**Background**

We build take-out tooling for injection moulding machines and supply it to a large appliance manufacturer that reopens our prices every year. Each frame carries small air-driven clamps. A clamp pushes one pad against a fresh moulding, which a facing clamp or a fixed pad backs up, and tells the robot that a part is held. We need 6,000 clamps a year. The maker is a small pneumatics firm. Its tools must be written off over 30,000 units, and one fitter assembles at a bench with hand tools and small presses.

**Goals**

- Stroke 10 mm; net thrust at least 44 N along the stroke at 0.5 MPa.
- Out within 0.1 s; home within 0.5 s of venting.
- A facing pair holds 0.3 kg at 3 g.
- Gripping face at least 30 x 30 mm, safe on mouldings at 90 °C and leaving no marks.
- A contact signal for a 24 V DC, 10 mA input, wherever a part touches the face, and none after an empty stroke.
- 3 million strokes without relubrication; no free oil near the part.
- Factory cost below 25 dollars.

**Constraints**

- Air at 0.4 to 0.6 MPa through one soft tube, 6 x 4 mm, from the robot's 3/2 valve. Venting must release the part. Proof pressure 1.0 MPa.
- M5 ports; the tube may come from either side.
- The clamp lies on the frame's flat face, held by two M4 screws from above, 18 mm apart across the stroke. Nothing may hang below that face.
- Retracted, without tube and cable: at most 65 mm long, 48 mm across the tube connections and 42 mm high.
- Mass at most 125 g.
- Damp air from chilled moulds.

---

## What the clamp must push, carry and feel

The payload at 3 g is 0.3 × 9.81 × 3 = 8.8 N, taken as 9 N. A pair grips on two faces, so the squeeze is modest. The 44 N thrust sets the cylinder.

One tube and release on venting mean that air drives out and a spring returns. The spring must bring the moving parts home even when they point down at 3 g.

Nothing may hang below the frame's face, yet the gripping face is at least 30 mm high. The pad therefore sits above the rod, and a squeeze on its middle also bends the slide.

## Choosing the layout

| Question | Option | At the brief's limits | Result |
|---|---|---|---|
| Bore | 10 mm | 78.5 mm² × 0.5 = 39 N before losses | fails |
| | 12 mm | 113 × 0.5 = 56.5 N, less spring and seal | chosen |
| Pad height | centred on the rod | rod rises from 8.75 to 15 mm; 30 × 6.25 × 34.5 mm more aluminium, 17 g if solid | loses on mass |
| | 10.3 mm above the rod | low body, but a bending moment | chosen |
| Detection | position sensor on the cylinder | must be reset for each moulding's thickness | loses |
| | pad that sinks 2 mm onto a switch | reads contact over the first 8 mm of the stroke | chosen |
| Against turning | second guide rod | another bore and bearing to machine | loses on cost |
| | tongues in side slots | the body's profile already contains the slots | chosen |

## Thrust, return and the hard stops

The return spring has 0.6 mm wire and gives about 6.3 N at home and 8.7 N extended. With 3 N assumed for the seal, thrust is 56.5 − 8.7 − 3 = 44.8 N.

Going home, the 77 g slide needs 0.077 × 9.81 × 3 = 2.3 N and the vented seal about 1.5 N. That is 3.8 N against 6.3 N.

The bore's floor stops the return. The piston's hub meets the rod bearing's sleeve at full stroke, while the spring is still 9 mm long against 5.7 mm solid. There is no bumper, so a 0.3 mm restrictor in the hose fitting limits speed. At 0.5 m/s the blow is ½ × 0.077 × 0.5² = 0.01 J.

## Living with an offset pad

At full stroke the piston's wear ring and the front edge of the rod's collar are 16.1 mm apart.

- A 55 N squeeze on the pad's middle loads each with 55 × 10.3 / 16.1 = 35 N.
- On the top row of studs, 25 mm up, it is 85 N. The payload's 9 N, 35 mm ahead of the collar's edge, adds 9 × 35 / 16.1 = 20 N on the wear ring, 105 N in all. A top corner, 16 mm aside, adds 55 N sideways: √(105² + 55²) = 119 N.
- The rod's 3.98 mm spigot is the weakest section: 119 N × 7.2 mm / 6.2 mm³ = 138 MPa, against roughly 200 MPa yield for 304. Fatigue isn't shown: the shoulder's corner is drawn sharp. It must be worked out, with a radius there, for which the piston's 0.3 mm chamfer has room.

Doubling the bearing spread would add 16 mm and break the 65 mm limit, so I accept the short bearing. Its friction takes about a tenth of the thrust and leaves about 40 N on the pad's middle.

Two tongues, 4 mm wide in 4.3 mm slots, keep the head upright. 20 mm of each is in its slot at home and 10 mm at full stroke.

## A pad that feels without crushing its switch

The pad plate rides on two 3.9 mm pins in PTFE-lined bushes 9 mm long, which run dry. Two light springs hold it forward with 3 N.

The lowest studs lie 19.1 mm below the pins. The guides would lock there at a friction of 9 / (2 × 19.1) = 0.24. On a bottom corner, about 25 mm away, the limit is 0.18. The lining has about 0.1.

The bushes' bosses, two low lugs and two ears beside the switch stop the plate after 2 mm. The squeeze goes through metal and bypasses the switch.

The switch lies flat. Standing on its 20 mm end, it would make the clamp 8.75 + 21.8 + 20 = 50.6 mm high. A set screw in the plate presses its lever and trips it after 1.2 mm, leaving 0.8 mm of overtravel. The screw takes up most of the switch's tolerance; the switch that closes nearest its case keeps 0.3 mm of overtravel.

## Two ports and one hose

Both sides have an M5 port in a pocket 4 mm deep. Without the pockets the barbs would span 50.6 mm, over the limit; with them, 42.6 mm. A 2.5 mm ball, pressed into the unused barb, shuts it. The fittings change places for a hose from the other side.

Air reaches the piston through the ring-shaped space round its rear boss. The spring's side breathes through a 0.8 mm vent.

## How each piece is made

| Piece | Material | Process |
|---|---|---|
| Body | aluminium 6063-T6 | extruded, sawn, milled, bored last, anodised |
| Piston | aluminium 6061-T6 | turned, anodised |
| Rod | stainless steel 304 | turned, flats milled, ground, swaged |
| Collar | phosphor bronze | turned |
| Springs | spring steel | coiled, zinc-plated |
| Guide | steel DC01 | stamped and bent in one die, zinc-plated |
| Head | zinc | die-cast, seats machined, nickel-plated |
| Pad pins | steel C10C | cold-headed, thread rolled, nickel-plated |
| Pad plate | steel DC01 | stamped, tapped, nickel-plated |
| Pad cover | silicone | compression-moulded |

The volume pays for dies where they remove machining. Extrusion gives the side slots, but needs a constant section. Casting forms the head's bosses, stops and counterbores in one shot and asks for draft. The guide's die draws 0.5 mm collars, so 1.5 mm sheet carries 2 mm of M3 thread without nuts.

Bought: seal, wear ring, snap ring, bushes, switch, fittings, washers, ball, vent plug, screws, heat-shrink sleeves, cable and plug.

## The lead over a moving head

Two leads run from the switch's common and normally open terminals into a 3 mm jacket. It arches over the body in a slack loop that takes the 10 mm stroke, is tied to the tooling and ends in a keyed two-pole plug.

## Building and servicing it

1. Swage the rod into the piston; fit seal and wear ring.
2. Load piston, spring and collar from the front; seat the snap ring.
3. Fit the vent plug, washers, fittings and ball; test for leaks.
4. Slide in the guide and screw it to the rod, holding the rod's flats.
5. Press the bushes into the head and screw the head to the guide.
6. Fit pad springs, plate and pins. With the plate pressed home, the pins' heads stand 2 mm out for a spanner.
7. Fit the wired switch, set the trip screw, stretch on the cover, then crimp on the cable's plug.

For the one fitter, swaging, ball and bushes take small presses, the rest hand tools. Removable threadlocker holds the screws and pins; the trip screw has its own nylon patch. The switch slides out to the rear after two screws; a new one needs the trip screw, under the cover, set again. Reaching the seal means taking off pad, head, guide and snap ring.

## Check against the brief

- **Stroke 10 mm:** met. The pad sinks by 2 mm, so a part must be met within the first 8 mm to get the full squeeze.
- **Thrust 44 N:** not shown on the rod's line, where 44.8 N at full stroke leaves only 0.8 N for errors in the assumed seal drag and the spring; missed at the pad's middle, which about 40 N reaches. Seal drag and spring to be tested. If they take more, or the buyer needs 44 N at the pad too, a 13 mm bore gives (132.7 × 0.5 − 8.7 − 3) × 0.9 = 49 N, with a larger seal, collar and body, and with the M4 holes moved behind the bore, which would otherwise leave them 0.35 mm of wall. The screws' 7 mm heads need 5.5 mm more than the bore's 1.5 mm floor, which makes the clamp 58.9 + 5.5 = 64.4 mm long, and the holes would cut into the ports' pockets as they are now; whether a changed body has room for both within 125 g is still to be checked.
- **Times:** estimated at 0.03 s out and 0.3 s home; to be tested.
- **0.3 kg at 3 g:** at 0.4 MPa about 30 N reaches the pad, so friction must exceed 9 / (2 × 30) = 0.15. To be tested on damp mouldings; it passes only at twice that, 0.30, since a dropped part can hit someone, and otherwise the cover needs a grippier silicone. Two equal clamps don't centre a part; a fixed pad does. Whether two clamps keep their part when the 3 g acts along the stroke must be worked out; if they don't, a fixed pad must replace one of them.
- **Face:** met, the studs cover 34 x 32 mm of the 30 x 30 mm asked.
- **90 °C, no marks:** silicone suits the heat; marking to be tested.
- **Signal anywhere:** to be tested. Tripping takes about 4 N at the pins and 9.5 N on a bottom corner, where play can use 0.4 mm of overtravel. A switch that closes close to its case may then fail; the end test finds it and it is changed. The input's 10 mA is also a light load for a 5 A contact, too light to keep silver clean, so the switch is the gold-contact version, rated 0.1 A at 30 V DC, at a higher price.
- **No signal when empty:** the springs hold the contact open; tested on each clamp.
- **3 million strokes:** to be tested, including the hard stops and cable. Bore and rod are greased once; the pad's guides are dry. No free oil is used, but the rod has no seal to hold back grease; if any creeps out, the collar needs a wiper.
- **Air supply and ports:** met: the barb for 6 x 4 mm tube fits either M5 port, and the spring opens the vented clamp. Loss of air also drops the part, and the robot's stop circuit must allow for that. The clamp's instructions must therefore require a check valve ahead of the robot's 3/2 valve, and a 3/2 valve that stays put when its current fails, to keep the clamp pressed; the holding time is to be tested. A torn tube still drops the part, so the instructions must also require a fence round the robot's path.
- **Proof 1.0 MPa:** met by calculation. The bore's 1.5 mm floor sees most, 1.24 × 1 × (6 / 1.5)² = 20 MPa, against about 170 MPa yield. The 1.2 mm wall beside the bore sees 1 × 6 / 1.2 = 5 MPa, and the snap ring puts 113 N on about 11 mm² of its groove, 10 MPa. The pressed ball is leak-tested.
- **Size:** met, 58.9 mm long (limit 65), 42.6 mm across the barbs (48), 37.9 mm high (42).
- **Mass:** met, about 110 g (limit 125).
- **Mounting, nothing below the frame's face:** mounting met, with 4.3 mm holes for M4, 18 mm apart. The head's rounded edge clears the face by 0.35 mm and the guide's flange by 0.25 mm on nominal sizes, but play in the rod's bearing, the slots and the head's seat can use nearly all of it; to be tested. Tolerances must be added to that sum, and both lower edges raised if it exceeds the gap. The leads must be held aside to reach one screw.
- **Damp air:** to be tested. The spring's side breathes it in, and nothing shields the switch; should it fail, a sealed one must replace it.
- **Cost:** not costed; prices for 6,000 a year, with the tools spread over 30,000 units, must come to less than 25 dollars before release. The extruded slots, stamped guide, cast head and bought switch serve it.

## Dropped parts and the bore

The model below has the 12 mm bore and a cover without the grippier silicone. Release waits for the tests of thrust, holding time and friction. The thrust test and the buyer's answer on the bore must come before the body's die is ordered.

design.py (build123d, millimetres) builds the pieces and their assembly, and ends with product, the parts list, where each made piece names the folder of its shop programs. Its other words: bodies: what moves as one, the first standing still; joins: how the copies of a body hold; joints: a tree, each at 0 in the pose drawn; flexible: thin and springy; stops: copies that meet at the end of a range; followers: pushed along until they touch; springs: their two ends; cables: drawn only; order: each copy with the way it comes from, and how far; show: about six seconds of the product at work; stands: false if it is held, hung or bolted down; mounted: what a wall, door or bench holds; set: formed after fitting; part_of: the larger machine; carries: the load of its use; yearly: how many are made in a year; spec: the ratings, loads, sizes and flows of such a product; drives: what moves each axis; tools: tool points with their payload. Part 1 of 2:

FILE: design.py
"""Pneumatic holding clamp 12 mm bore, 10 mm stroke, spring return, with a floating pad that trips a microswitch.

Pieces on the rod's line are built with Z along the rod, X across and Y up.
A size that ends in _AT is measured along the rod from the body's rear face; one that ends in _UP, up from the rod's axis.
"""
from math import cos, radians, sin, tan

from build123d import *


SIDES = (-1, 1)

# Threads and drills
M2, M2_5, M3, M5 = 2, 2.5, 3, 5
PITCH = {M2: 0.4, M2_5: 0.45, M3: 0.5, M5: 0.8}
TAP_DRILL = {d: d - pitch for d, pitch in PITCH.items()}
M3_CLOSE, M3_SCREW_L = 3.2, 6
BUTTON_HEAD_D, BUTTON_HEAD_H, BUTTON_KEY = 5.7, 1.65, 2  # ISO 7380 M3
BUTTON_RIM_H, BUTTON_TOP_D, BUTTON_DOME_R = 0.25, 2.4, 3.3
CAP_HEAD_D, CAP_HEAD_H, CAP_KEY = 5.5, 3, 2.5  # ISO 4762 M3
DRILL_POINT = 118
LEAD_IN, EDGE_BREAK = 0.3, 0.1

# Body
BODY_L, BODY_W, BODY_H, BODY_EDGE_R = 34.5, 30, 17.5, 0.4
GROOVE_W, GROOVE_DEPTH, GROOVE_PITCH = 3.5, 4.3, 13
SLOT_W, SLOT_DEPTH = 4.3, 3
PORT_AT, POCKET_W, POCKET_DEPTH, POCKET_END_AT = 4.5, 12, 4, 11  # ports M5 x 0.8
MOUNT_AT, MOUNT_PITCH, MOUNT_D, MOUNT_SEAT_D, MOUNT_SEAT_DEPTH = 29, 18, 4.3, 9, 3.5  # for two M4 cap screws
BORE, STROKE, FLOOR_AT = 12, 10, 1.5  # blind bore H8
SEAT_D, SEAT_AT = 13, 30.5  # the collar's step
SEAL_LEAD, SEAL_LEAD_ANGLE = 0.35, 30  # opens to 12.7, wider than the seal's free lip of 12.4
RING_GROOVE_D, RING_GROOVE_W, RING_AT = 13.6, 1.1, 32.2  # for a JIS B 2804 ring in a 13 bore
VENT_AT, VENT_L, VENT_ORIFICE, VENT_KEY, VENT_SUNK = 23.5, 3, 0.8, 1.5, 0.3  # under the far tongue
VENT_THREAD_DEPTH, VENT_DRILL_DEPTH, VENT_D = 4.1, 4.9, 1.2
AXIS_Z = BODY_H / 2
PORT_FACE = BODY_W / 2 - POCKET_DEPTH
SLOT_FLOOR = BODY_W / 2 - SLOT_DEPTH

# Hose fittings, M5 x 0.8 with a barb for soft tube 6 x 4, and the plug for the one that is not in use
WASHER_D, WASHER_T = 8, 0.6
FITTING_AF, FITTING_D, FITTING_HEX_L, FITTING_L, FITTING_BORE, FITTING_TURNS = 7, 7.8, 2.8, 9.7, 2.4, (46, 42)
BARB_D, BARB_TIP_D, BARB_FROM, BARB_CONE_FROM = 5, 3.3, 4.6, 6.7
NECK_D, NECK_W = 4, 1.3
FITTING_THREAD_L, THREAD_CHAMFER = 5, 0.5  # ends 0.6 short of the bore
RESTRICTOR_D, RESTRICTOR_L = 0.3, 1  # in the fitting's inner end; holds the slide to 300 mm/s
BALL_D, BALL_SUNK = 2.5, 4  # the plug: an ISO 3290 ball, pressed down the H11 bore to the barb's thickest wall
BARB_END = PORT_FACE + WASHER_T + FITTING_L

# Piston, seal, rod, collar and return spring
PISTON_D, PISTON_L = BORE - 0.3, 11.5  # only the wear ring and the seal touch the bore
PISTON_BOSS_D, PISTON_BOSS_L = 8.5, 2.1  # the boss leaves a ring of room that both ports open into
HUB_D, PISTON_HUB_L = 8, 1.5  # the piston's hub and the collar's sleeve centre the spring
WEAR_GROOVE_D, WEAR_GROOVE_W, WEAR_GROOVE_FROM = 8.9, 2.65, 3  # for a 2.5 x 1.55 guide strip, ISO 10766
WEAR_RING_D, WEAR_RING_W, WEAR_RING_GAP = BORE - 0.04, 2.5, 1
SEAL_GROOVE_D, SEAL_GROOVE_W, SEAL_GROOVE_FROM = 9, 2.5, 6.5  # for a 9 x 12 x 2.1 cup seal
SEAL_W, SEAL_HEEL_W, SEAL_LIP_T, SEAL_SQUEEZE = 2.1, 0.9, 0.4, 0.2
ROD_BORE, ROD_PLAY, ROD_END_AT = 6, 0.05, 39.8
ROD_AF, ROD_FLAT_L, ROD_THREAD_DEPTH, ROD_DRILL_DEPTH = 5, 3.5, 6, 7.5
SPIGOT_BORE, SPIGOT_PLAY, SWAGE_H, SWAGE_SUNK = 4, 0.02, 1, 0.2
COLLAR_FLANGE_D = SEAT_D - 0.04  # centres the collar in its bored seat
RING_T, RING_INNER_D, RING_OFFSET, RING_GAP = 1, 10.6, 0.3, 3.2  # the gap closes by 2.2 to enter the seat
RING_LUG_D, RING_LUG_R, RING_LUG_ANGLE, RING_EYE_D = 3, 5.2, 36, 1.5
RETURN_WIRE, RETURN_D, RETURN_COILS, RETURN_FREE = 0.6, 9.6, 7.5, 45  # 6.3 N in, 8.7 N out
ROD_D, SPIGOT_D = ROD_BORE - ROD_PLAY, SPIGOT_BORE - SPIGOT_PLAY
ROD_SHOULDER_AT = FLOOR_AT + PISTON_L
ROD_L, SPIGOT_L = ROD_END_AT - ROD_SHOULDER_AT, PISTON_L - SWAGE_SUNK
COLLAR_AT = ROD_SHOULDER_AT + STROKE
COLLAR_L, COLLAR_SLEEVE_L = RING_AT - COLLAR_AT, SEAT_AT - COLLAR_AT
RETURN_AT = ROD_SHOULDER_AT - PISTON_HUB_L
RETURN_FITTED = SEAT_AT - RETURN_AT

# Guide
SHEET_T, BEND_R = 1.5, 1
FLANGE_W, FLANGE_H, FLANGE_R = 24, 17, 2
TONGUE_W, TONGUE_SPAN, TONGUE_TIP_AT = 4, 28, 14.5
RELIEF_W = SHEET_T
SCREW_PITCH_X, SCREW_PITCH_Y = 15, 10
FLANGE_COLLAR_D, FLANGE_COLLAR_H = M3 + SHEET_T, 0.5  # drawn toward the head from 5.5 of the hole's 7.4 mm3, and tapped M3
COLLAR_ROOM = 0.15  # over a drawn collar
TONGUE_L = ROD_END_AT - TONGUE_TIP_AT
BEND_FROM = TONGUE_SPAN / 2 - SHEET_T - BEND_R

# Head
HEAD_AT = ROD_END_AT + SHEET_T
HEAD_W, HEAD_T, HEAD_TOP_UP, HEAD_FOOT_UP = 30.5, 9.5, 28.3, -8.5
HEAD_TOP_R, HEAD_FOOT_R, HEAD_FOOT_RISE, HEAD_EDGE_R = 2.4, 1, 2.2, 0.4
DRAFT_OUT, DRAFT_IN = 1.5, 3
RECESS_W, RECESS_UP = 24.4, 21.8
CASTING_STOCK, SWITCH_THREAD_DEPTH, SWITCH_DRILL_DEPTH = 0.25, 3.3, 4
NOTCH_H, NOTCH_UP, NOTCH_FLOOR = 10.6, 6, 4.7
HEAD_WALL, CORE_R, ROOT_R = 1.8, 1, 0.4
HOLLOW_FOOT_UP, HOLLOW_TOP_UP = -4.6, 20.5  # cored from the pad's side
WELL_TOP_UP, WELL_FLOOR, SCREW_ROOM, PILOT_D = 8.7, 3, 7.3, 5.8  # room for the screws' heads
SOCKET_ROOM = 0.2  # at the mouth of each socket for a collar of the guide
PIN_PITCH, PIN_UP, PIN_SEAT_D = 15, 14.7, 9.2
PIN_HEAD_H, PIN_BOSS_D = 1.5, 8.2
BUSH_BORE, BUSH_D, BUSH_L = 4, 5.5, 9  # PTFE-lined wrapped bush, ISO 3547, pressed in flush with its boss
BUSH_SEAT_D, BUSH_FREE_D = BUSH_D + 0.02, BUSH_D + 0.05  # the plating closes the reamed seat to 5.5 H7
STOP_LUG_D, STOP_LUG_PITCH, STOP_LUG_UP = 3, 25.4, -4.5  # stops behind the lowest row of studs
EAR_STOP_W, EAR_STOP_H, EAR_STOP_PITCH, EAR_STOP_UP = 1.5, 3, 26, 25  # stops behind the top row, beside the switch

# Pad
PLATE_AT, PAD_TRAVEL, PAD_UP = 53.8, 2, 10.3
PAD_W, PAD_H, PAD_R = 35, 37, 5
COVER_WALL, COVER_FACE, LIP_T, LIP_W, COVER_EDGE_R = 1, 2.1, 0.8, 0.8, 0.5
LIP_RELIEF = 0.4  # the lip stays 0.6 clear of the switch's lever
TREAD_PITCH, TREAD_GAP, TREAD_H, TREAD_ROWS, TREAD_COLUMNS = 4.2, 1.4, 1, 8, 9
PLATE_W, PLATE_H, PLATE_R = PAD_W - 2 * COVER_WALL, PAD_H - 2 * COVER_WALL, PAD_R - COVER_WALL
PLATE_T = 2
PIN_AF, PIN_TURNS = 6.35, (-12, 14)  # with the plate pressed home, the heads stand 2 proud for a 1/4 inch spanner
PIN_D, PIN_THREAD_L = BUSH_BORE - 0.1, 2.5
PIN_NECK_D, PIN_NECK_W = 1.9, 0.5  # an undercut below the plate's 2.05 crests, so that the shoulder seats
PAD_WIRE, PAD_SPRING_D, PAD_COILS, PAD_FREE = 0.5, 9.5, 3, 13  # 1.5 N each at rest, 2.1 N pressed home
TRIP_SCREW_L, TRIP_SCREW_KEY, TRIP_SCREW_ACROSS, TRIP_SCREW_UP = 3, 1.3, -5, 24  # ISO 4026 M2.5, behind the switch's lever
TIP_ROOM_D, PIN_TIP_ROOM, TRIP_SCREW_ROOM = 3.2, 0.6, 1.1  # pockets inside the cover
PIN_L = PLATE_AT - HEAD_AT - PIN_HEAD_H
STOP_T = PLATE_AT - PAD_TRAVEL - HEAD_AT
PAD_SPRING_AT = HEAD_AT + NOTCH_FLOOR
PAD_FITTED = PLATE_AT - PAD_SPRING_AT
# The plate's holes, from its middle
PILOT_HOLES = [(side * SCREW_PITCH_X / 2, SCREW_PITCH_Y / 2 - PAD_UP) for side in SIDES]
PIN_HOLES = [(side * PIN_PITCH / 2, PIN_UP - PAD_UP) for side in SIDES]
TRIP_HOLE = (TRIP_SCREW_ACROSS, TRIP_SCREW_UP - PAD_UP)

# Subminiature microswitch, built lying flat about the middle between its holes, X toward the pad
SWITCH_L, SWITCH_T, SWITCH_BACK, SWITCH_FRONT, SWITCH_R = 20, 6.4, -2.7, 7.3, 0.5
SWITCH_PITCH, SWITCH_HOLE, SWITCH_INSET = 9.5, 2.3, 1.8
SWITCH_RING_D, SWITCH_RING_W, SWITCH_RING_DEPTH = 5, 0.4, 0.15
LATCH_X, LATCH_W, LATCH_DEPTH = 2.7, 2.2, 0.4
DIMPLE_D, DIMPLE_PITCH, DIMPLE_DEPTH = 1.3, 2, 0.3
TERMINAL_PITCH, TERMINAL_L, TERMINAL_W, TERMINAL_T, TERMINAL_ROOT, TERMINAL_EYE = 8, 4.3, 3.4, 0.5, 1.5, 1.6
PIVOT_X, PIVOT_Y, PIVOT_D, PIVOT_L = 6.4, 8.2, 1, 5
LEVER_W, LEVER_T, LEVER_L, LEVER_ANGLE, LEVER_SWING = 3.6, 0.3, 16.5, 7.5, 9
OPERATING_X, TRIP_TRAVEL = 8.8, 1.2  # the contact closes with the lever 8.8 +-0.8 from the holes (SS-01GL type)
LEVER_ROOM = 0.1  # the least gap between lever and case under the trip screw, with the pad pressed home
PLUNGER_Y, PLUNGER_W, PLUNGER_H, PLUNGER_WELL = 2.5, 1.4, 2.8, 2
PIVOT_PLAY, LEVER_PLAY, PLUNGER_PLAY = 0.06, 0.2, 0.5
SWITCH_SCREW_L, SWITCH_SCREW_HEAD_D, SWITCH_SCREW_HEAD_H = 9, 3.5, 0.9  # small pan head; the tip stays out of the counterbores
CROSS_L, CROSS_W, CROSS_DEPTH = 2.2, 0.5, 1
SWITCH_AT, TERMINAL_UP = HEAD_AT + SWITCH_INSET, RECESS_UP + SWITCH_T / 2
TERMINAL_AT = SWITCH_AT + SWITCH_BACK
TRIP_SCREW_AT = SWITCH_AT + max(OPERATING_X + TRIP_TRAVEL, SWITCH_FRONT + LEVER_ROOM + LEVER_T + PAD_TRAVEL)

# Leads and heat-shrink sleeves
LEAD_D, JACKET_D, JACKET_SLEEVE_D = 1.4, 3, 3.4
SLEEVE_W, SLEEVE_H, SLEEVE_D, SLEEVE_NECK = 2.2, 4.2, 2.3, 6
RED_SLEEVE_L, BLACK_SLEEVE_L, BLACK_SLEEVE_DROP = 10.4, 8.8, 1.1
CABLE_ACROSS = 12.5
PLUG_AT, PLUG_ACROSS, STRIPPED_L = -25, 29, 5
PLUG_L, PLUG_W, PLUG_H, PLUG_PITCH, PLUG_KEY, PLUG_SOCKET = 7.5, 5.7, 4, 2.5, 0.8, 0.9  # two-pole JST XH housing

ON_BASE = (Align.CENTER, Align.CENTER, Align.MIN)
UNDER_BASE = (Align.CENTER, Align.CENTER, Align.MAX)


def half_section(points):
    """The half section (radius, z) of a round piece."""
    with BuildSketch(Plane.XZ, mode=Mode.PRIVATE) as section:
        with BuildLine():
            Polyline(*points, close=True)
        make_face()
    return section.sketch


def pair(pitch, up=0):
    """Two places, left and right of the middle."""
    return [(-pitch / 2, up), (pitch / 2, up)]


def point_length(d):
    """The length of a twist drill's point."""
    return d / 2 / tan(radians(DRILL_POINT / 2))


def tapped_hole(d, thread_depth, drill_depth):
    """A blind tapped hole, from z = 0 down to the drill's point."""
    core = TAP_DRILL[d]
    outline = half_section([(0, 0), (d / 2, 0), (d / 2, -thread_depth), (core / 2, -thread_depth), (core / 2, -drill_depth), (0, -drill_depth - point_length(core))])
    with BuildPart(mode=Mode.PRIVATE) as hole:
        revolve(outline, Axis.Z)
    return hole.part


def body_section():
    """The extruded profile."""
    with BuildSketch(mode=Mode.PRIVATE) as section:
        Rectangle(BODY_W, BODY_H)
        with GridLocations(GROOVE_PITCH, BODY_H, 2, 2):
            SlotOverall(2 * GROOVE_DEPTH, GROOVE_W, rotation=90, mode=Mode.SUBTRACT)
        with Locations(*pair(BODY_W)):
            Rectangle(2 * SLOT_DEPTH, SLOT_W, mode=Mode.SUBTRACT)
        fillet([v for v in section.vertices() if abs(v.Y) > BODY_H / 2 - 0.1 or abs(v.X) > SLOT_FLOOR - 0.1], BODY_EDGE_R)
    return section.sketch


def make_body():
    bore = half_section([
        (0, FLOOR_AT), (BORE / 2, FLOOR_AT), (BORE / 2, SEAT_AT - SEAL_LEAD / tan(radians(SEAL_LEAD_ANGLE))),
        (BORE / 2 + SEAL_LEAD, SEAT_AT), (SEAT_D / 2, SEAT_AT), (SEAT_D / 2, BODY_L - LEAD_IN),
        (SEAT_D / 2 + LEAD_IN * tan(radians(SEAL_LEAD_ANGLE)), BODY_L), (0, BODY_L)])
    profile, vent = body_section(), tapped_hole(M3, VENT_THREAD_DEPTH, VENT_DRILL_DEPTH)
    with BuildPart() as body:
        extrude(profile, BODY_L)
        revolve(bore, Axis.Z, mode=Mode.SUBTRACT)
        with Locations((0, 0, RING_AT)):
            Cylinder(RING_GROOVE_D / 2, RING_GROOVE_W, align=ON_BASE, mode=Mode.SUBTRACT)
        # A pocket and a port on each side: the open fitting goes into either, and the plugged one shuts the other
        for side in (-1, 1):
            port_face = Plane((side * PORT_FACE, 0, 0), x_dir=(0, 0, 1), z_dir=(side, 0, 0))
            with BuildSketch(port_face):
                SlotOverall(2 * POCKET_END_AT, POCKET_W)
            extrude(amount=POCKET_DEPTH, mode=Mode.SUBTRACT)
            with BuildSketch(port_face), Locations((PORT_AT, 0)):
                Circle(M5 / 2)
            extrude(amount=-PORT_FACE, mode=Mode.SUBTRACT)
        # Mounting holes
        with Locations(Plane((0, BODY_H / 2, MOUNT_AT), x_dir=(1, 0, 0), z_dir=(0, 1, 0))), Locations(*pair(MOUNT_PITCH)):
            CounterBoreHole(MOUNT_D / 2, MOUNT_SEAT_D / 2, MOUNT_SEAT_DEPTH)
        # The spring chamber's vent
        with Locations(Plane.YZ.offset(SLOT_FLOOR)), Locations((0, VENT_AT)):
            add(vent, mode=Mode.SUBTRACT)
        with BuildSketch(Plane.YZ), Locations((0, VENT_AT)):
            Circle(VENT_D / 2)
        extrude(amount=SLOT_FLOOR, mode=Mode.SUBTRACT)
    return body.part


def make_fitting():
    outline = half_section([
        (0, -FITTING_THREAD_L), (M5 / 2 - THREAD_CHAMFER, -FITTING_THREAD_L), (M5 / 2, THREAD_CHAMFER - FITTING_THREAD_L),
        (M5 / 2, 0), (FITTING_D / 2, 0), (FITTING_D / 2, FITTING_HEX_L - LEAD_IN), (FITTING_AF / 2 - EDGE_BREAK, FITTING_HEX_L),
        (BARB_D / 2, FITTING_HEX_L), (BARB_D / 2, BARB_CONE_FROM), (BARB_TIP_D / 2, FITTING_L), (0, FITTING_L)])
    with BuildPart() as fitting:
        revolve(outline, Axis.Z)
        # The thread's relief, and the neck behind the barb
        with BuildSketch(Plane.XY, Plane.XY.offset(BARB_FROM)):
            Circle(FITTING_D / 2)
            Circle(NECK_D / 2, mode=Mode.SUBTRACT)
        extrude(amount=-NECK_W, mode=Mode.SUBTRACT)
        with BuildSketch():
            RegularPolygon(FITTING_AF / 2, 6, major_radius=False)
        extrude(amount=FITTING_L, both=True, mode=Mode.INTERSECT)
        # The air way and its restrictor
        with Locations((0, 0, FITTING_L)):
            CounterBoreHole(RESTRICTOR_D / 2, FITTING_BORE / 2, FITTING_L + FITTING_THREAD_L - RESTRICTOR_L)
    return fitting.part


def make_port_plug():
    with BuildPart() as plug:
        Sphere(BALL_D / 2)
    return plug.part


def make_port_washer():
    with BuildPart() as washer:
        Cylinder(WASHER_D / 2, WASHER_T, align=ON_BASE)
        Hole(M5 / 2)
    return washer.part


def make_vent_plug():
    with BuildPart() as plug:
        Cylinder(M3 / 2, VENT_L, align=UNDER_BASE)
        chamfer(plug.edges().sort_by(Axis.Z)[0], LEAD_IN)
        with BuildSketch():
            RegularPolygon(VENT_KEY / 2, 6, major_radius=False)
        extrude(amount=-VENT_L / 2, mode=Mode.SUBTRACT)
        Hole(VENT_ORIFICE / 2)
    return plug.part


def piston_outline():
    """The outside (radius, z) from the rear boss to the hub, without the two grooves."""
    boss, hub, rim, front = PISTON_BOSS_D / 2, HUB_D / 2, PISTON_D / 2, PISTON_L - PISTON_HUB_L
    return [(boss - LEAD_IN, 0), (boss, LEAD_IN), (boss, PISTON_BOSS_L), (rim - LEAD_IN, PISTON_BOSS_L), (rim, PISTON_BOSS_L + LEAD_IN),
            (rim, front - LEAD_IN), (rim - LEAD_IN, front), (hub, front), (hub, PISTON_L - LEAD_IN), (hub - LEAD_IN, PISTON_L)]


def make_piston():
    hole, sink = SPIGOT_BORE / 2, SWAGE_H + SWAGE_SUNK
    outline = half_section([*piston_outline(), (hole + LEAD_IN, PISTON_L), (hole, PISTON_L - LEAD_IN), (hole, sink), (hole + sink, 0)])
    with BuildPart() as piston:
        revolve(outline, Axis.Z)
        for start, root_d, width in ((WEAR_GROOVE_FROM, WEAR_GROOVE_D, WEAR_GROOVE_W), (SEAL_GROOVE_FROM, SEAL_GROOVE_D, SEAL_GROOVE_W)):
            with BuildSketch(Plane.XY.offset(start)):
                Circle(BORE / 2)
                Circle(root_d / 2, mode=Mode.SUBTRACT)
            extrude(amount=width, mode=Mode.SUBTRACT)
    return piston.part


def make_wear_ring():
    """Split, so that it springs over the piston's land; the gap lies on top, where the clamping moment doesn't press."""
    with BuildPart() as ring:
        with BuildSketch():
            Circle(WEAR_RING_D / 2)
            Circle(WEAR_GROOVE_D / 2, mode=Mode.SUBTRACT)
            Rectangle(WEAR_RING_GAP, BORE, align=(Align.CENTER, Align.MIN), mode=Mode.SUBTRACT)
        extrude(amount=WEAR_RING_W / 2, both=True)
    return ring.part


def make_piston_seal():
    """A cup that stands on its heel at z = 0 and opens toward the air. Drawn free: the bore bends its outer lip in."""
    root, heel, lip = SEAL_GROOVE_D / 2, PISTON_D / 2, BORE / 2 + SEAL_SQUEEZE
    outline = half_section([
        (root, 0), (heel, 0), (heel, -SEAL_HEEL_W), (lip, SEAL_SQUEEZE - SEAL_W), (lip - SEAL_SQUEEZE, -SEAL_W), (lip - SEAL_LIP_T, -SEAL_W),
        (heel - SEAL_LIP_T, -SEAL_HEEL_W), (root + SEAL_LIP_T, -SEAL_HEEL_W), (root + SEAL_LIP_T, -SEAL_W), (root, -SEAL_W)])
    with BuildPart() as seal:
        revolve(outline, Axis.Z)
    return seal.part


def make_rod(tail=None):
    """With its end swaged into the piston's countersink, or, before that, with a straight spigot of length tail."""
    spigot, rim = SPIGOT_D / 2, ROD_D / 2
    if tail:
        end = [(0, -tail), (spigot - LEAD_IN, -tail), (spigot, LEAD_IN - tail)]
    else:
        end = [(0, -SPIGOT_L), (spigot + SWAGE_H, -SPIGOT_L), (spigot, SWAGE_H - SPIGOT_L)]
    outline = half_section([*end, (spigot, 0), (rim - EDGE_BREAK, 0), (rim, EDGE_BREAK), (rim, ROD_L - LEAD_IN), (rim - LEAD_IN, ROD_L), (0, ROD_L)])
    thread = tapped_hole(M3, ROD_THREAD_DEPTH, ROD_DRILL_DEPTH)
    with BuildPart() as rod:
        revolve(outline, Axis.Z)
        with Locations((0, 0, ROD_L)):
            add(thread, mode=Mode.SUBTRACT)
        # Spanner flats
        with BuildSketch(Plane.XY.offset(ROD_L)), Locations(*pair(ROD_AF + ROD_D)):
            Rectangle(ROD_D, ROD_D)
        extrude(amount=-ROD_FLAT_L, mode=Mode.SUBTRACT)
    return rod.part


def collar_outline():
    """The outside (radius, z): stop sleeve, and flange between the step and the snap ring."""
    sleeve, flange = HUB_D / 2, COLLAR_FLANGE_D / 2
    return [(sleeve - LEAD_IN, 0), (sleeve, LEAD_IN), (sleeve, COLLAR_SLEEVE_L), (flange, COLLAR_SLEEVE_L), (flange, COLLAR_L)]


def make_collar():
    hole = ROD_BORE / 2
    outline = half_section([*collar_outline(), (hole + LEAD_IN, COLLAR_L), (hole, COLLAR_L - LEAD_IN), (hole, LEAD_IN), (hole + LEAD_IN, 0)])
    with BuildPart() as collar:
        revolve(outline, Axis.Z)
    return collar.part


def make_snap_ring():
    lugs = pair(2 * RING_LUG_R * sin(radians(RING_LUG_ANGLE)), -RING_LUG_R * cos(radians(RING_LUG_ANGLE)))
    with BuildPart() as ring:
        with BuildSketch():
            Circle(RING_GROOVE_D / 2)
            with Locations((0, -RING_OFFSET)):
                Circle(RING_INNER_D / 2, mode=Mode.SUBTRACT)
            with Locations(*lugs):
                Circle(RING_LUG_D / 2)
                Circle(RING_EYE_D / 2, mode=Mode.SUBTRACT)
            Rectangle(RING_GAP, RING_GROOVE_D, align=(Align.CENTER, Align.MAX), mode=Mode.SUBTRACT)
        extrude(amount=RING_T)
    return ring.part


def coil(outer, wire, length):
    """The room that a coil spring takes as fitted."""
    with BuildPart() as spring:
        Cylinder(outer / 2, length, align=ON_BASE)
        Hole(outer / 2 - wire)
    return spring.part


def make_return_spring():
    return coil(RETURN_D, RETURN_WIRE, RETURN_FITTED)


def make_pad_spring():
    return coil(PAD_SPRING_D, PAD_WIRE, PAD_FITTED)


def make_guide():
    with BuildPart() as guide:
        # Both tongues as one bent strip
        with BuildSketch(Plane.XZ) as strip:
            with Locations((0, SHEET_T)):
                Rectangle(TONGUE_SPAN, TONGUE_L + SHEET_T, align=(Align.CENTER, Align.MAX))
            Rectangle(TONGUE_SPAN - 2 * SHEET_T, TONGUE_L, align=(Align.CENTER, Align.MAX), mode=Mode.SUBTRACT)
            fillet(strip.vertices().group_by(Axis.Y)[1], BEND_R)
            fillet(strip.vertices().group_by(Axis.Y)[-1], BEND_R + SHEET_T)
        extrude(amount=TONGUE_W / 2, both=True)
        with BuildSketch(Plane.YZ):
            SlotOverall(2 * TONGUE_L, TONGUE_W, rotation=90)
        extrude(amount=TONGUE_SPAN, both=True, mode=Mode.INTERSECT)
        # Flange, with a relief on each side of each bend
        with BuildSketch():
            RectangleRounded(FLANGE_W, FLANGE_H, FLANGE_R)
            with Locations(*pair(2 * BEND_FROM + TONGUE_W)):
                Rectangle(TONGUE_W, TONGUE_W + 2 * RELIEF_W, mode=Mode.SUBTRACT)
            with GridLocations(2 * BEND_FROM, TONGUE_W + RELIEF_W, 2, 2):
                Circle(RELIEF_W / 2, mode=Mode.SUBTRACT)
        extrude(amount=SHEET_T)
        Hole(M3_CLOSE / 2)
        with GridLocations(SCREW_PITCH_X, SCREW_PITCH_Y, 2, 2):
            Cylinder(FLANGE_COLLAR_D / 2, SHEET_T + FLANGE_COLLAR_H, align=ON_BASE)
            Hole(M3 / 2)
    return guide.part


def head_section(z):
    """The head's outline at z from its back."""
    lean = z * tan(radians(DRAFT_OUT))
    foot, top = HEAD_FOOT_UP + HEAD_FOOT_RISE * z / HEAD_T, HEAD_TOP_UP - lean
    with BuildSketch(Plane.XY.offset(z), mode=Mode.PRIVATE) as section:
        with Locations((0, foot)):
            Rectangle(HEAD_W - 2 * lean, top - foot, align=(Align.CENTER, Align.MIN))
        fillet(section.vertices().group_by(Axis.Y)[-1], HEAD_TOP_R - lean)
        fillet(section.vertices().group_by(Axis.Y)[0], HEAD_FOOT_R)
    return section.sketch


def die_core(outline, depth):
    """What the die's steel takes up in a pocket: drafted, and rounded where it meets the floor."""
    with BuildPart(mode=Mode.PRIVATE) as core:
        extrude(outline, -depth, taper=DRAFT_IN)
        fillet(core.edges().group_by(Axis((0, 0, 0), outline.faces()[0].normal_at()))[0], ROOT_R)
    return core.part


def head_casting():
    """The head as it leaves the die, with stock in the switch's recess and the bushes' seats."""
    sections = [head_section(0), head_section(HEAD_T)]
    front, floor, back = Plane.XY.offset(HEAD_T), Plane.XY.offset(NOTCH_FLOOR), Plane.XY.rotated((0, 180, 0))
    upward = (Align.CENTER, Align.MIN)
    with BuildPart() as head:
        loft(sections, ruled=True)
        fillet(head.edges().group_by(Axis.Z)[0], HEAD_EDGE_R)
        # Recess for the switch
        with BuildSketch(front), Locations((0, RECESS_UP + CASTING_STOCK)):
            RectangleRounded(RECESS_W - 2 * CASTING_STOCK, HEAD_TOP_UP, CORE_R, align=upward)
        extrude(amount=-HEAD_T, taper=DRAFT_IN, mode=Mode.SUBTRACT)
        # The notch right across, and the hollows above and below it
        with BuildSketch(front, mode=Mode.PRIVATE) as hollow:
            with Locations((0, NOTCH_UP)):
                Rectangle(2 * HEAD_W, NOTCH_H)
            with Locations((0, HOLLOW_FOOT_UP)):
                Rectangle(HEAD_W - 2 * HEAD_WALL, HOLLOW_TOP_UP - HOLLOW_FOOT_UP, align=upward)
            fillet(hollow.vertices(), CORE_R)
        add(die_core(hollow.sketch, HEAD_T - NOTCH_FLOOR), mode=Mode.SUBTRACT)
        # Well for the screws' heads
        with BuildSketch(front, mode=Mode.PRIVATE) as well:
            with Locations((0, HOLLOW_FOOT_UP + ROOT_R)):
                Rectangle(SCREW_PITCH_X + SCREW_ROOM, WELL_TOP_UP - HOLLOW_FOOT_UP - ROOT_R, align=upward)
            with Locations(*pair(SCREW_PITCH_X, -SCREW_PITCH_Y / 2)):
                Rectangle(SCREW_ROOM, SCREW_PITCH_Y)
            fillet(well.vertices(), CORE_R)
        add(die_core(well.sketch, HEAD_T - WELL_FLOOR), mode=Mode.SUBTRACT)
        # Bosses that hold the bushes and centre the springs, and a stop in each corner that takes the clamping force past the switch
        with BuildSketch(floor):
            with Locations(*pair(PIN_PITCH, PIN_UP)):
                Circle(PIN_BOSS_D / 2)
            with Locations(*pair(STOP_LUG_PITCH, STOP_LUG_UP)):
                Circle(STOP_LUG_D / 2)
        extrude(amount=STOP_T - NOTCH_FLOOR, taper=DRAFT_IN)
        with BuildSketch(front), Locations(*pair(EAR_STOP_PITCH, EAR_STOP_UP)):
            SlotOverall(EAR_STOP_H, EAR_STOP_W, rotation=90)
        extrude(amount=STOP_T - HEAD_T, taper=DRAFT_IN)
        # Counterbores for the pins' heads
        with BuildSketch(back, mode=Mode.PRIVATE) as seats, Locations(*pair(PIN_PITCH, PIN_UP)):
            Circle(PIN_SEAT_D / 2)
        add(die_core(seats.sketch, PIN_HEAD_H), mode=Mode.SUBTRACT)
        # Cored leads for the bushes' seats
        with BuildSketch(Plane.XY.offset(STOP_T)), Locations(*pair(PIN_PITCH, PIN_UP)):
            Circle(BUSH_D / 2 - CASTING_STOCK)
        extrude(amount=-STOP_T, taper=DRAFT_IN, mode=Mode.SUBTRACT)
        # Sockets over the guide's collars, which clock the head
        with BuildSketch(), GridLocations(SCREW_PITCH_X, SCREW_PITCH_Y, 2, 2):
            Circle(FLANGE_COLLAR_D / 2 + SOCKET_ROOM)
        extrude(amount=FLANGE_COLLAR_H + COLLAR_ROOM, taper=DRAFT_IN, mode=Mode.SUBTRACT)
        # Holes for the guide screws, and the pilot round the rod screw's head
        with BuildSketch():
            Circle(PILOT_D / 2)
            with GridLocations(SCREW_PITCH_X, SCREW_PITCH_Y, 2, 2):
                Circle(M3_CLOSE / 2)
        extrude(amount=WELL_FLOOR, taper=-DRAFT_IN, mode=Mode.SUBTRACT)
    return head.part


def make_head():
    casting, thread = head_casting(), tapped_hole(M2, SWITCH_THREAD_DEPTH, SWITCH_DRILL_DEPTH)
    with BuildPart() as head:
        add(casting)
        with BuildSketch(), Locations((0, RECESS_UP)):
            Rectangle(RECESS_W, HEAD_TOP_UP, align=(Align.CENTER, Align.MIN))
        extrude(amount=HEAD_T, mode=Mode.SUBTRACT)
        with Locations(Plane.XY.offset(STOP_T)), Locations(*pair(PIN_PITCH, PIN_UP)):
            CounterSinkHole(BUSH_SEAT_D / 2, BUSH_SEAT_D / 2 + LEAD_IN, counter_sink_angle=90)
        # The switch's M2 threads end clear of the bushes' seats
        with Locations(Plane((0, RECESS_UP, SWITCH_INSET), x_dir=(1, 0, 0), z_dir=(0, 1, 0))), Locations(*pair(SWITCH_PITCH)):
            add(thread, mode=Mode.SUBTRACT)
    return head.part


def make_pad_bush():
    """Its outside is drawn free, its bore as pressed in."""
    with BuildPart() as bush:
        Cylinder(BUSH_FREE_D / 2, BUSH_L, align=UNDER_BASE)
        chamfer(bush.edges().filter_by(GeomType.CIRCLE), LEAD_IN)
        Hole(BUSH_BORE / 2)
    return bush.part


def make_pad_pin():
    shank = half_section([
        (0, 0), (PIN_D / 2, 0), (PIN_D / 2, PIN_L), (PIN_NECK_D / 2, PIN_L), (PIN_NECK_D / 2, PIN_L + PIN_NECK_W), (M2_5 / 2, PIN_L + PIN_NECK_W),
        (M2_5 / 2, PIN_L + PIN_THREAD_L - LEAD_IN), (M2_5 / 2 - LEAD_IN, PIN_L + PIN_THREAD_L), (0, PIN_L + PIN_THREAD_L)])
    with BuildPart() as pin:
        with BuildSketch():
            RegularPolygon(PIN_AF / 2, 6, major_radius=False)
        extrude(amount=-PIN_HEAD_H)
        revolve(shank, Axis.Z)
    return pin.part


def make_pad_plate():
    with BuildPart() as plate:
        with BuildSketch():
            RectangleRounded(PLATE_W, PLATE_H, PLATE_R)
            # In line with the guide's upper holes; the die's pilots enter them
            with Locations(*PILOT_HOLES):
                Circle(M3_CLOSE / 2, mode=Mode.SUBTRACT)
        extrude(amount=PLATE_T)
        with Locations(*PIN_HOLES, TRIP_HOLE):
            Hole(M2_5 / 2)
    return plate.part


def make_trip_screw():
    with BuildPart() as screw:
        Cylinder(M2_5 / 2, TRIP_SCREW_L, align=UNDER_BASE)
        chamfer(screw.edges().sort_by(Axis.Z)[0], LEAD_IN)
        with BuildSketch():
            RegularPolygon(TRIP_SCREW_KEY / 2, 6, major_radius=False)
        extrude(amount=-TRIP_SCREW_KEY, mode=Mode.SUBTRACT)
    return screw.part


def make_pad_cover():
    face = PLATE_T + COVER_FACE
    with BuildPart() as cover:
        with BuildSketch(Plane.XY.offset(-LIP_T)):
            RectangleRounded(PAD_W, PAD_H, PAD_R)
        extrude(amount=LIP_T + face)
        fillet(cover.edges().filter_by(Plane.XY), COVER_EDGE_R)
        # Room for the plate, behind the lip
        with BuildSketch():
            RectangleRounded(PLATE_W, PLATE_H, PLATE_R)
        extrude(amount=PLATE_T, mode=Mode.SUBTRACT)
        with BuildSketch():
            RectangleRounded(PLATE_W - 2 * LIP_W, PLATE_H - 2 * LIP_W, PLATE_R - LIP_W)
            Rectangle(SWITCH_L, PLATE_H / 2 - LIP_W + LIP_RELIEF, align=(Align.CENTER, Align.MIN))
        extrude(amount=-LIP_T, mode=Mode.SUBTRACT)
        # Room for the ends of the pins and of the trip screw
        for places, depth in ((PIN_HOLES, PIN_TIP_ROOM), ([TRIP_HOLE], TRIP_SCREW_ROOM)):
            with Locations(*places):
                Cylinder(TIP_ROOM_D / 2, PLATE_T + depth, align=ON_BASE, mode=Mode.SUBTRACT)
        # Tread of square studs, whose rows run out to both sides
        with BuildSketch(Plane.XY.offset(face)):
            with GridLocations(TREAD_PITCH, TREAD_PITCH, TREAD_COLUMNS, TREAD_ROWS):
                RectangleRounded(TREAD_PITCH - TREAD_GAP, TREAD_PITCH - TREAD_GAP, COVER_EDGE_R)
            RectangleRounded(PAD_W - 2 * COVER_EDGE_R, PAD_H - 2 * COVER_EDGE_R, PAD_R - COVER_EDGE_R, mode=Mode.INTERSECT)
        extrude(amount=TREAD_H)
    return cover.part


def make_switch():
    holes = [(0, -SWITCH_PITCH / 2), (0, SWITCH_PITCH / 2)]
    with BuildPart() as case:
        with BuildSketch():
            with Locations(((SWITCH_BACK + SWITCH_FRONT) / 2, 0)):
                RectangleRounded(SWITCH_FRONT - SWITCH_BACK, SWITCH_L, SWITCH_R)
            with Locations(*holes):
                Circle(SWITCH_HOLE / 2, mode=Mode.SUBTRACT)
        extrude(amount=SWITCH_T / 2, both=True)
        with BuildSketch(Plane.XY.offset(SWITCH_T / 2)), Locations(*holes):
            Circle(SWITCH_RING_D / 2)
            Circle(SWITCH_RING_D / 2 - SWITCH_RING_W, mode=Mode.SUBTRACT)
        extrude(amount=-SWITCH_RING_DEPTH, mode=Mode.SUBTRACT)
        # The cover's latch grooves in both ends, and the dimples over the two seats for a lever's pivot
        with Locations((LATCH_X, 0)), GridLocations(0, SWITCH_L, 1, 2):
            Box(LATCH_W, 2 * LATCH_DEPTH, SWITCH_T, mode=Mode.SUBTRACT)
        with BuildSketch(Plane.XY.offset(SWITCH_T / 2)), Locations((PIVOT_X, PIVOT_Y), (PIVOT_X, PIVOT_Y - DIMPLE_PITCH)):
            Circle(DIMPLE_D / 2)
        extrude(amount=-DIMPLE_DEPTH, mode=Mode.SUBTRACT)
        # Seats of the terminals, the lever and the plunger
        with Locations((SWITCH_BACK, 0)), GridLocations(0, TERMINAL_PITCH, 1, 3):
            Box(2 * TERMINAL_ROOT, TERMINAL_T, TERMINAL_W, mode=Mode.SUBTRACT)
        with Locations((SWITCH_FRONT, PIVOT_Y)):
            Box(2 * (SWITCH_FRONT - PIVOT_X + PIVOT_D), 2 * PIVOT_D, LEVER_W + LEVER_PLAY, mode=Mode.SUBTRACT)
        with Locations((PIVOT_X, PIVOT_Y)):
            Cylinder((PIVOT_D + PIVOT_PLAY) / 2, PIVOT_L + LEVER_PLAY, mode=Mode.SUBTRACT)
        with Locations((SWITCH_FRONT, PLUNGER_Y)):
            Box(2 * PLUNGER_WELL, PLUNGER_W + PLUNGER_PLAY, PLUNGER_H + LEVER_PLAY, mode=Mode.SUBTRACT)
    return case.part


def make_switch_lever():
    """The switch's moving part: the lever, which lies on the trip screw's point, with the plunger under it."""
    reach = PIVOT_Y + LEVER_T / 2 - TRIP_SCREW_ACROSS + M2_5 / 2 - LEAD_IN
    heel = TRIP_SCREW_AT - SWITCH_AT - reach * tan(radians(LEVER_ANGLE))
    over_plunger = heel + (PIVOT_Y - PLUNGER_Y) * tan(radians(LEVER_ANGLE)) - LEVER_T / 2
    with BuildPart() as lever:
        with BuildSketch():
            with Locations((heel, PIVOT_Y + LEVER_T / 2)):
                Rectangle(heel - PIVOT_X, LEVER_T, align=Align.MAX)
                Rectangle(LEVER_T, LEVER_L, rotation=LEVER_ANGLE, align=Align.MAX)
        extrude(amount=LEVER_W / 2, both=True)
        with Locations((PIVOT_X, PIVOT_Y)):
            Cylinder(PIVOT_D / 2, PIVOT_L)
        with Locations((over_plunger, PLUNGER_Y)):
            Box(over_plunger - SWITCH_FRONT + PLUNGER_WELL / 2, PLUNGER_W, PLUNGER_H, align=(Align.MAX, Align.CENTER, Align.CENTER))
    return lever.part


def make_switch_terminal():
    with BuildPart() as terminal:
        with BuildSketch(Plane.XZ) as lug:
            with Locations((TERMINAL_ROOT, 0)):
                Rectangle(TERMINAL_L + TERMINAL_ROOT, TERMINAL_W, align=(Align.MAX, Align.CENTER))
            fillet(lug.vertices().group_by(Axis.X)[0], SWITCH_R)
            with Locations((-TERMINAL_L / 2, 0)):
                Circle(TERMINAL_EYE / 2, mode=Mode.SUBTRACT)
        extrude(amount=TERMINAL_T / 2, both=True)
    return terminal.part


def make_switch_screw():
    with BuildPart() as screw:
        Cylinder(SWITCH_SCREW_HEAD_D / 2, SWITCH_SCREW_HEAD_H, align=ON_BASE)
        fillet(screw.edges().sort_by(Axis.Z)[-1], SWITCH_SCREW_HEAD_H / 2)
        Cylinder(M2 / 2, SWITCH_SCREW_L, align=UNDER_BASE)
        chamfer(screw.edges().sort_by(Axis.Z)[0], LEAD_IN)
        # Cross recess
        for plane in (Plane.XZ, Plane.YZ):
            with BuildSketch(plane), Locations((0, SWITCH_SCREW_HEAD_H)):
                Polygon((-CROSS_L / 2, 0), (-CROSS_W / 2, -CROSS_DEPTH), (CROSS_W / 2, -CROSS_DEPTH), (CROSS_L / 2, 0), align=None)
            extrude(amount=CROSS_W / 2, both=True, mode=Mode.SUBTRACT)
    return screw.part


def make_guide_screw():
    with BuildPart() as screw:
        with BuildSketch(Plane.XZ):
            with BuildLine():
                dome = RadiusArc((BUTTON_TOP_D / 2, BUTTON_HEAD_H), (BUTTON_HEAD_D / 2, BUTTON_RIM_H), BUTTON_DOME_R)
                Polyline(dome @ 1, (BUTTON_HEAD_D / 2, 0), (0, 0), (0, BUTTON_HEAD_H), dome @ 0)
            make_face()
        revolve(axis=Axis.Z)
        Cylinder(M3 / 2, M3_SCREW_L, align=UNDER_BASE)
        chamfer(screw.edges().sort_by(Axis.Z)[0], LEAD_IN)
        with BuildSketch(Plane.XY.offset(BUTTON_HEAD_H)):
            RegularPolygon(BUTTON_KEY / 2, 6, major_radius=False)
        extrude(amount=-BUTTON_KEY / 2, mode=Mode.SUBTRACT)
    return screw.part


def make_rod_screw():
    with BuildPart() as screw:
        Cylinder(CAP_HEAD_D / 2, CAP_HEAD_H, align=ON_BASE)
        Cylinder(M3 / 2, M3_SCREW_L, align=UNDER_BASE)
        ends = screw.edges().filter_by(GeomType.CIRCLE).sort_by(Axis.Z)
        chamfer([ends[0], ends[-1]], LEAD_IN)
        with BuildSketch(Plane.XY.offset(CAP_HEAD_H)):
            RegularPolygon(CAP_KEY / 2, 6, major_radius=False)
        extrude(amount=-CAP_HEAD_H / 2, mode=Mode.SUBTRACT)
    return screw.part


def terminal_sleeve(length, drop):
    """Heat-shrink tube as shrunk: flat over the terminal, round on the lead, whose end hangs down by drop."""
    neck, end = Plane.YZ.offset(-SLEEVE_NECK), Plane((-length, 0, -drop), x_dir=(0, 1, 0), z_dir=(length - SLEEVE_NECK, 0, drop))
    with BuildPart() as sleeve:
        with BuildSketch(Plane.YZ):
            SlotOverall(SLEEVE_H, SLEEVE_W, rotation=90)
        extrude(amount=-TERMINAL_L)
        with BuildSketch(Plane.YZ.offset(-TERMINAL_L)):
            SlotOverall(SLEEVE_H, SLEEVE_W, rotation=90)
        with BuildSketch(neck, end):
            SlotOverall(SLEEVE_D, SLEEVE_W, rotation=90)
        loft(ruled=True)
        with BuildSketch(Plane.YZ.offset(-TERMINAL_L / 2), neck, end):
            Circle(LEAD_D / 2 + 0.05)
        loft(ruled=True, mode=Mode.SUBTRACT)
        Box(2 * TERMINAL_L, TERMINAL_T, TERMINAL_W, mode=Mode.SUBTRACT)
    return sleeve.part


def make_straight_sleeve():
    return terminal_sleeve(RED_SLEEVE_L, 0)


def make_bent_sleeve():
    return terminal_sleeve(BLACK_SLEEVE_L, BLACK_SLEEVE_DROP)


def make_plug():
    with BuildPart() as plug:
        with BuildSketch():
            Rectangle(PLUG_W, PLUG_H)
            with Locations(*pair(PLUG_W - PLUG_KEY, PLUG_H / 2)):
                Rectangle(PLUG_KEY, 2 * PLUG_KEY)
        extrude(amount=PLUG_L)
        with BuildSketch(Plane.XY.offset(PLUG_L)), Locations(*pair(PLUG_PITCH)):
            Rectangle(PLUG_SOCKET, PLUG_SOCKET)
        extrude(amount=-PLUG_L / 2, mode=Mode.SUBTRACT)
    return plug.part


def spot(at, across=0, up=0):
    """A point of the product, from the rear end of the rod's axis."""
    return [at, across, AXIS_Z + up]


def on_rod(at, across=0, up=0, turn=0):
    """The place of a piece that is built with Z along the rod."""
    return Location(Plane(spot(at, across, up), x_dir=(0, 1, 0), z_dir=(1, 0, 0))) * Rot(0, 0, turn)


def on_side(at, across, turn=0):
    """The place of a piece whose Z points out of a side of the body."""
    return Location(Plane(spot(at, across), x_dir=(1, 0, 0), z_dir=(0, across, 0))) * Rot(0, 0, turn)

# The cable's way over the body, as points with directions
JACKET_START = [spot(21.2, CABLE_ACROSS, 11.8), [-1, 0, 0.3]]
JACKET_SLEEVE_END = [spot(3.3, CABLE_ACROSS, 23.8), [-1, 0, 1]]
# Its slack loop down to the plug
JACKET_CREST = [spot(-14, CABLE_ACROSS, 36.5), [-1, 0, 0]]
JACKET_FALL = [spot(PLUG_AT, CABLE_ACROSS, 8), [0, 0, -1]]
JACKET_END = [[PLUG_AT, PLUG_ACROSS - STRIPPED_L, PLUG_H / 2], [0, 1, 0]]

if __name__ == "__main__":
    washer, fitting, pin, bush, pad_spring = make_port_washer(), make_fitting(), make_pad_pin(), make_pad_bush(), make_pad_spring()
    guide_screw, switch_screw, terminal = make_guide_screw(), make_switch_screw(), make_switch_terminal()
    assembly = Compound(children=[
        on_rod(0) * make_body(),  # Body-1
        *[on_side(PORT_AT, side * PORT_FACE) * washer for side in SIDES],  # Port washer
        *[on_side(PORT_AT, side * (PORT_FACE + WASHER_T), turn) * fitting for side, turn in zip(SIDES, FITTING_TURNS)],  # Hose fitting
        on_side(PORT_AT, BARB_END - BALL_SUNK) * make_port_plug(),  # Port plug-1
        on_side(VENT_AT, SLOT_FLOOR - VENT_SUNK) * make_vent_plug(),  # Vent plug-1
        on_rod(FLOOR_AT) * make_piston(),  # Piston-1
        on_rod(FLOOR_AT + WEAR_GROOVE_FROM + WEAR_GROOVE_W / 2) * make_wear_ring(),  # Wear ring-1
        on_rod(FLOOR_AT + SEAL_GROOVE_FROM + SEAL_GROOVE_W) * make_piston_seal(),  # Piston seal-1
        on_rod(ROD_SHOULDER_AT) * make_rod(),  # Rod-1
        on_rod(RETURN_AT) * make_return_spring(),  # Return spring-1
        on_rod(COLLAR_AT) * make_collar(),  # Collar-1
        on_rod(RING_AT) * make_snap_ring(),  # Snap ring-1
        on_rod(ROD_END_AT) * make_guide(),  # Guide-1
        on_rod(HEAD_AT) * make_rod_screw(),  # Rod screw-1
        on_rod(HEAD_AT) * make_head(),  # Head-1
        *[on_rod(HEAD_AT + STOP_T, side * PIN_PITCH / 2, PIN_UP) * bush for side in SIDES],  # Pad bush
        *[on_rod(HEAD_AT + WELL_FLOOR, side * SCREW_PITCH_X / 2, side * SCREW_PITCH_Y / 2) * guide_screw for side in SIDES],  # Guide screw
        *[on_rod(PAD_SPRING_AT, side * PIN_PITCH / 2, PIN_UP) * pad_spring for side in SIDES],  # Pad spring
        *[on_rod(HEAD_AT + PIN_HEAD_H, side * PIN_PITCH / 2, PIN_UP, turn) * pin for side, turn in zip(SIDES, PIN_TURNS)],  # Pad pin
        on_rod(PLATE_AT, 0, PAD_UP) * make_pad_plate(),  # Pad plate-1
        on_rod(TRIP_SCREW_AT + TRIP_SCREW_L, TRIP_SCREW_ACROSS, TRIP_SCREW_UP) * make_trip_screw(),  # Trip screw-1
        on_rod(PLATE_AT, 0, PAD_UP) * make_pad_cover(),  # Pad cover-1
        Location(spot(SWITCH_AT, 0, TERMINAL_UP)) * make_switch(),  # Switch-1
        Location(spot(SWITCH_AT, 0, TERMINAL_UP)) * make_switch_lever(),  # Switch lever-1
        *[Location(spot(TERMINAL_AT, k * TERMINAL_PITCH, TERMINAL_UP)) * terminal for k in (-1, 0, 1)],  # Switch terminal
        *[Location(spot(SWITCH_AT, side * SWITCH_PITCH / 2, RECESS_UP + SWITCH_T), (0, 0, 20 * side)) * switch_screw for side in SIDES],  # Switch screw
        Location(spot(TERMINAL_AT, 0, TERMINAL_UP)) * make_straight_sleeve(),  # Straight sleeve-1
        Location(spot(TERMINAL_AT, TERMINAL_PITCH, TERMINAL_UP)) * make_bent_sleeve(),  # Bent sleeve-1
        Location(Plane((PLUG_AT, PLUG_ACROSS, PLUG_H / 2), x_dir=(-1, 0, 0), z_dir=(0, 1, 0))) * make_plug(),  # Cable plug-1
    ])

MICROSWITCH = "subminiature microswitch with hinge lever and gold contacts, SPDT, 0.1 A 30 V DC (SS-01GL type)"
NICKEL, BLACK, RED = "nickel", "black plastic", "#e0261e plastic"
PORT_STUD = {"male": True, "d": M5, "pitch": PITCH[M5], "from": [0, 0, -NECK_W], "to": [0, 0, -FITTING_THREAD_L]}

product = {
    "name": "Pneumatic holding clamp with part-detection switch",
    "yearly": 6000,
    "pieces": {
        "Body": {"folder": "body", "material": "aluminium 6063-T6", "finish": "aluminium", "threads": [
            {"male": False, "d": M5, "pitch": PITCH[M5], "from": [side * PORT_FACE, 0, PORT_AT], "to": [side * BORE / 2, 0, PORT_AT]} for side in SIDES]},
        "Piston": {"folder": "piston", "material": "aluminium 6061-T6", "finish": "aluminium"},
        "Rod": {"folder": "rod", "material": "stainless steel 304", "finish": "stainless steel", "set": True},
        "Collar": {"folder": "collar", "material": "phosphor bronze", "finish": "bronze"},
        "Return spring": {"folder": "return_spring", "material": "spring steel", "finish": "zinc steel"},
        "Guide": {"folder": "guide", "material": "steel DC01", "finish": "zinc steel"},
        "Head": {"folder": "head", "material": "zinc", "finish": NICKEL},
        "Pad pin": {"folder": "pad_pin", "material": "cold-heading steel C10C", "finish": NICKEL, "threads": [
            {"male": True, "d": M2_5, "pitch": PITCH[M2_5], "from": [0, 0, PIN_L + PIN_NECK_W], "to": [0, 0, PIN_L + PIN_THREAD_L]}]},
        "Pad spring": {"folder": "pad_spring", "material": "spring steel", "finish": "zinc steel"},
        "Pad plate": {"folder": "pad_plate", "material": "steel DC01", "finish": NICKEL, "threads": [
            {"male": False, "d": M2_5, "pitch": PITCH[M2_5], "from": [x, y, 0], "to": [x, y, PLATE_T]} for x, y in (*PIN_HOLES, TRIP_HOLE)]},
        "Pad cover": {"folder": "pad_cover", "material": "silicone", "finish": "#f0f0f2 rubber"},  # milky and translucent
        "Hose fitting": {"bought": "barb fitting M5 for 6 x 4 tube, with 0.3 fixed restrictor", "material": "brass C360", "finish": NICKEL, "threads": [PORT_STUD]},
        "Port plug": {"bought": f"BALL {BALL_D}", "material": "stainless steel 420", "finish": "stainless steel"},
        "Port washer": {"bought": "M5 port sealing washer 5 x 8 x 0.6, steel faced with NBR", "material": "steel", "finish": "black rubber", "grams": 0.1},
        "Vent plug": {"bought": "vent plug M3 x 3 with 0.8 orifice", "material": "steel", "finish": NICKEL, "threads": [
            {"male": True, "d": M3, "pitch": PITCH[M3], "from": [0, 0, 0], "to": [0, 0, -VENT_L]}]},
        "Piston seal": {"bought": "pneumatic lip cup seal 9 x 12 x 2.1 NBR (MYA-9 type)", "material": "rubber NBR", "finish": "black rubber"},
        "Wear ring": {"bought": "split piston wear ring 12 x 8.9 x 2.5, filled PTFE", "material": "PTFE", "finish": "dark grey plastic", "flexible": True},
        "Pad bush": {"bought": "PTFE-lined wrapped plain bearing bush 4 x 5.5 x 9 (SF-1 type)", "material": "PTFE", "finish": "zinc steel", "grams": 0.7},
        "Snap ring": {"bought": "internal retaining ring (circlip) 13 x 1, JIS B 2804", "material": "spring steel", "finish": "blackened steel", "flexible": True},
        "Rod screw": {"bought": "ISO4762 M3x6"},
        "Guide screw": {"bought": "ISO7380 M3x6", "finish": NICKEL},
        "Trip screw": {"bought": "self-locking set screw ISO 4026 M2.5x3, 45H, with nylon patch (DIN 267-28)", "material": "steel", "finish": "blackened steel", "threads": [
            {"male": True, "d": M2_5, "pitch": PITCH[M2_5], "from": [0, 0, 0], "to": [0, 0, -TRIP_SCREW_L]}]},
        "Switch screw": {"bought": f"cross-recessed pan head screw M2x{SWITCH_SCREW_L}, JCIS 10-70", "material": "steel", "finish": NICKEL, "threads": [
            {"male": True, "d": M2, "pitch": PITCH[M2], "from": [0, 0, 0], "to": [0, 0, -SWITCH_SCREW_L]}]},
        "Switch": {"bought": MICROSWITCH, "material": "PBT-GF30 V0", "finish": BLACK, "grams": 1.6},
        "Switch lever": {"bought": MICROSWITCH, "material": "stainless steel 304", "finish": "stainless steel", "grams": 0.2},
        "Switch terminal": {"bought": MICROSWITCH, "material": "brass C260", "finish": NICKEL, "grams": 0.07},
        "Straight sleeve": {"bought": "heat-shrink tube 3 mm, black", "material": "rubber", "finish": "black rubber"},
        "Bent sleeve": {"bought": "heat-shrink tube 3 mm, black, bent with its lead", "material": "rubber", "finish": "black rubber"},
        "Cable plug": {"bought": "keyed two-pole plug JST XHP-2, 3 A 250 V", "material": "PA6", "finish": BLACK, "grams": 0.2},
    },
    "bodies": {
        "frame": ["Body-1"],
        "slide": ["Piston-1", "Piston seal-1", "Wear ring-1", "Rod-1", "Guide-1", "Rod screw-1", "Head-1", "Guide screw-1", "Guide screw-2",
                  "Pad bush-1", "Pad bush-2", "Pad spring-1", "Pad spring-2", "Switch-1", "Switch terminal-1", "Switch terminal-2", "Switch terminal-3",
                  "Switch screw-1", "Switch screw-2", "Straight sleeve-1", "Bent sleeve-1"],
        "pad": ["Pad plate-1", "Pad cover-1", "Pad pin-1", "Pad pin-2", "Trip screw-1"],
        "lever": ["Switch lever-1"],
    },
    "joins": [
        ["Rod-1", "Piston-1", "stake"],  # swaged orbitally with the rod in a collet, over primed anaerobic sealant in the spigot's gap
        ["Port plug-1", "Hose fitting-2", "press"],
        ["Pad bush-1", "Head-1", "press"],
        ["Pad bush-2", "Head-1", "press"],
        # Shrunk on by heat
        ["Straight sleeve-1", "Switch terminal-2", "press"],
        ["Bent sleeve-1", "Switch terminal-3", "press"],
    ],
    "joints": [
        {"name": "stroke", "type": "slide", "on": "frame", "moves": "slide", "at": spot(SEAT_AT), "axis": [1, 0, 0], "range": [0, STROKE]},
        {"name": "sense", "type": "slide", "on": "slide", "moves": "pad", "at": spot(PAD_SPRING_AT, 0, PIN_UP), "axis": [-1, 0, 0], "range": [0, PAD_TRAVEL]},
        {"name": "trip", "type": "hinge", "on": "slide", "moves": "lever", "at": spot(SWITCH_AT + PIVOT_X, PIVOT_Y, TERMINAL_UP), "axis": [0, 0, -1], "range": [0, LEVER_SWING]},
    ],
    "stops": [
        {"joint": "stroke", "at": 0, "between": ["Piston-1", "Body-1"]},
        {"joint": "stroke", "at": STROKE, "between": ["Piston-1", "Collar-1"]},
        {"joint": "sense", "at": 0, "between": ["Pad pin-1", "Head-1"]},
        {"joint": "sense", "at": PAD_TRAVEL, "between": ["Pad plate-1", "Head-1"]},
    ],
    # The trip screw is set before the cover goes on, so that the contact closes after 1.2 of the pad's 2 mm, and is backed off
    # if the lever, with the plate pressed home, pinches a 0.1 shim on the case: the plate always lands on its stops, never on the switch.
    # Its point stands 0.7 behind the plate for a nominal switch, and 0 to 1 over the switch's tolerance. The overtravel is 0.8, and falls
    # to 0.3 for the switch that closes nearest to its case; one that gives no signal with a test block on the lowest studs is changed.
    # Tripping takes 4.2 N on the pins' line and 7.3 N on the lowest studs, 19.1 below it (PTFE at friction 0.1; the guides would lock at 0.24).
    # After an empty stroke the springs hold the pad forward and the contact is open.
    "followers": [{"joint": "trip", "between": ["Switch lever-1", "Trip screw-1"], "toward": -1}],
    "springs": [
        {"copy": "Return spring-1", "from": ["slide", spot(RETURN_AT)], "to": ["frame", spot(SEAT_AT)]},
        *[{"copy": f"Pad spring-{n}", "from": ["slide", spot(PAD_SPRING_AT, y, up)], "to": ["pad", spot(PLATE_AT, y, up)]}
          for n, (y, up) in enumerate(pair(PIN_PITCH, PIN_UP), 1)],
    ],
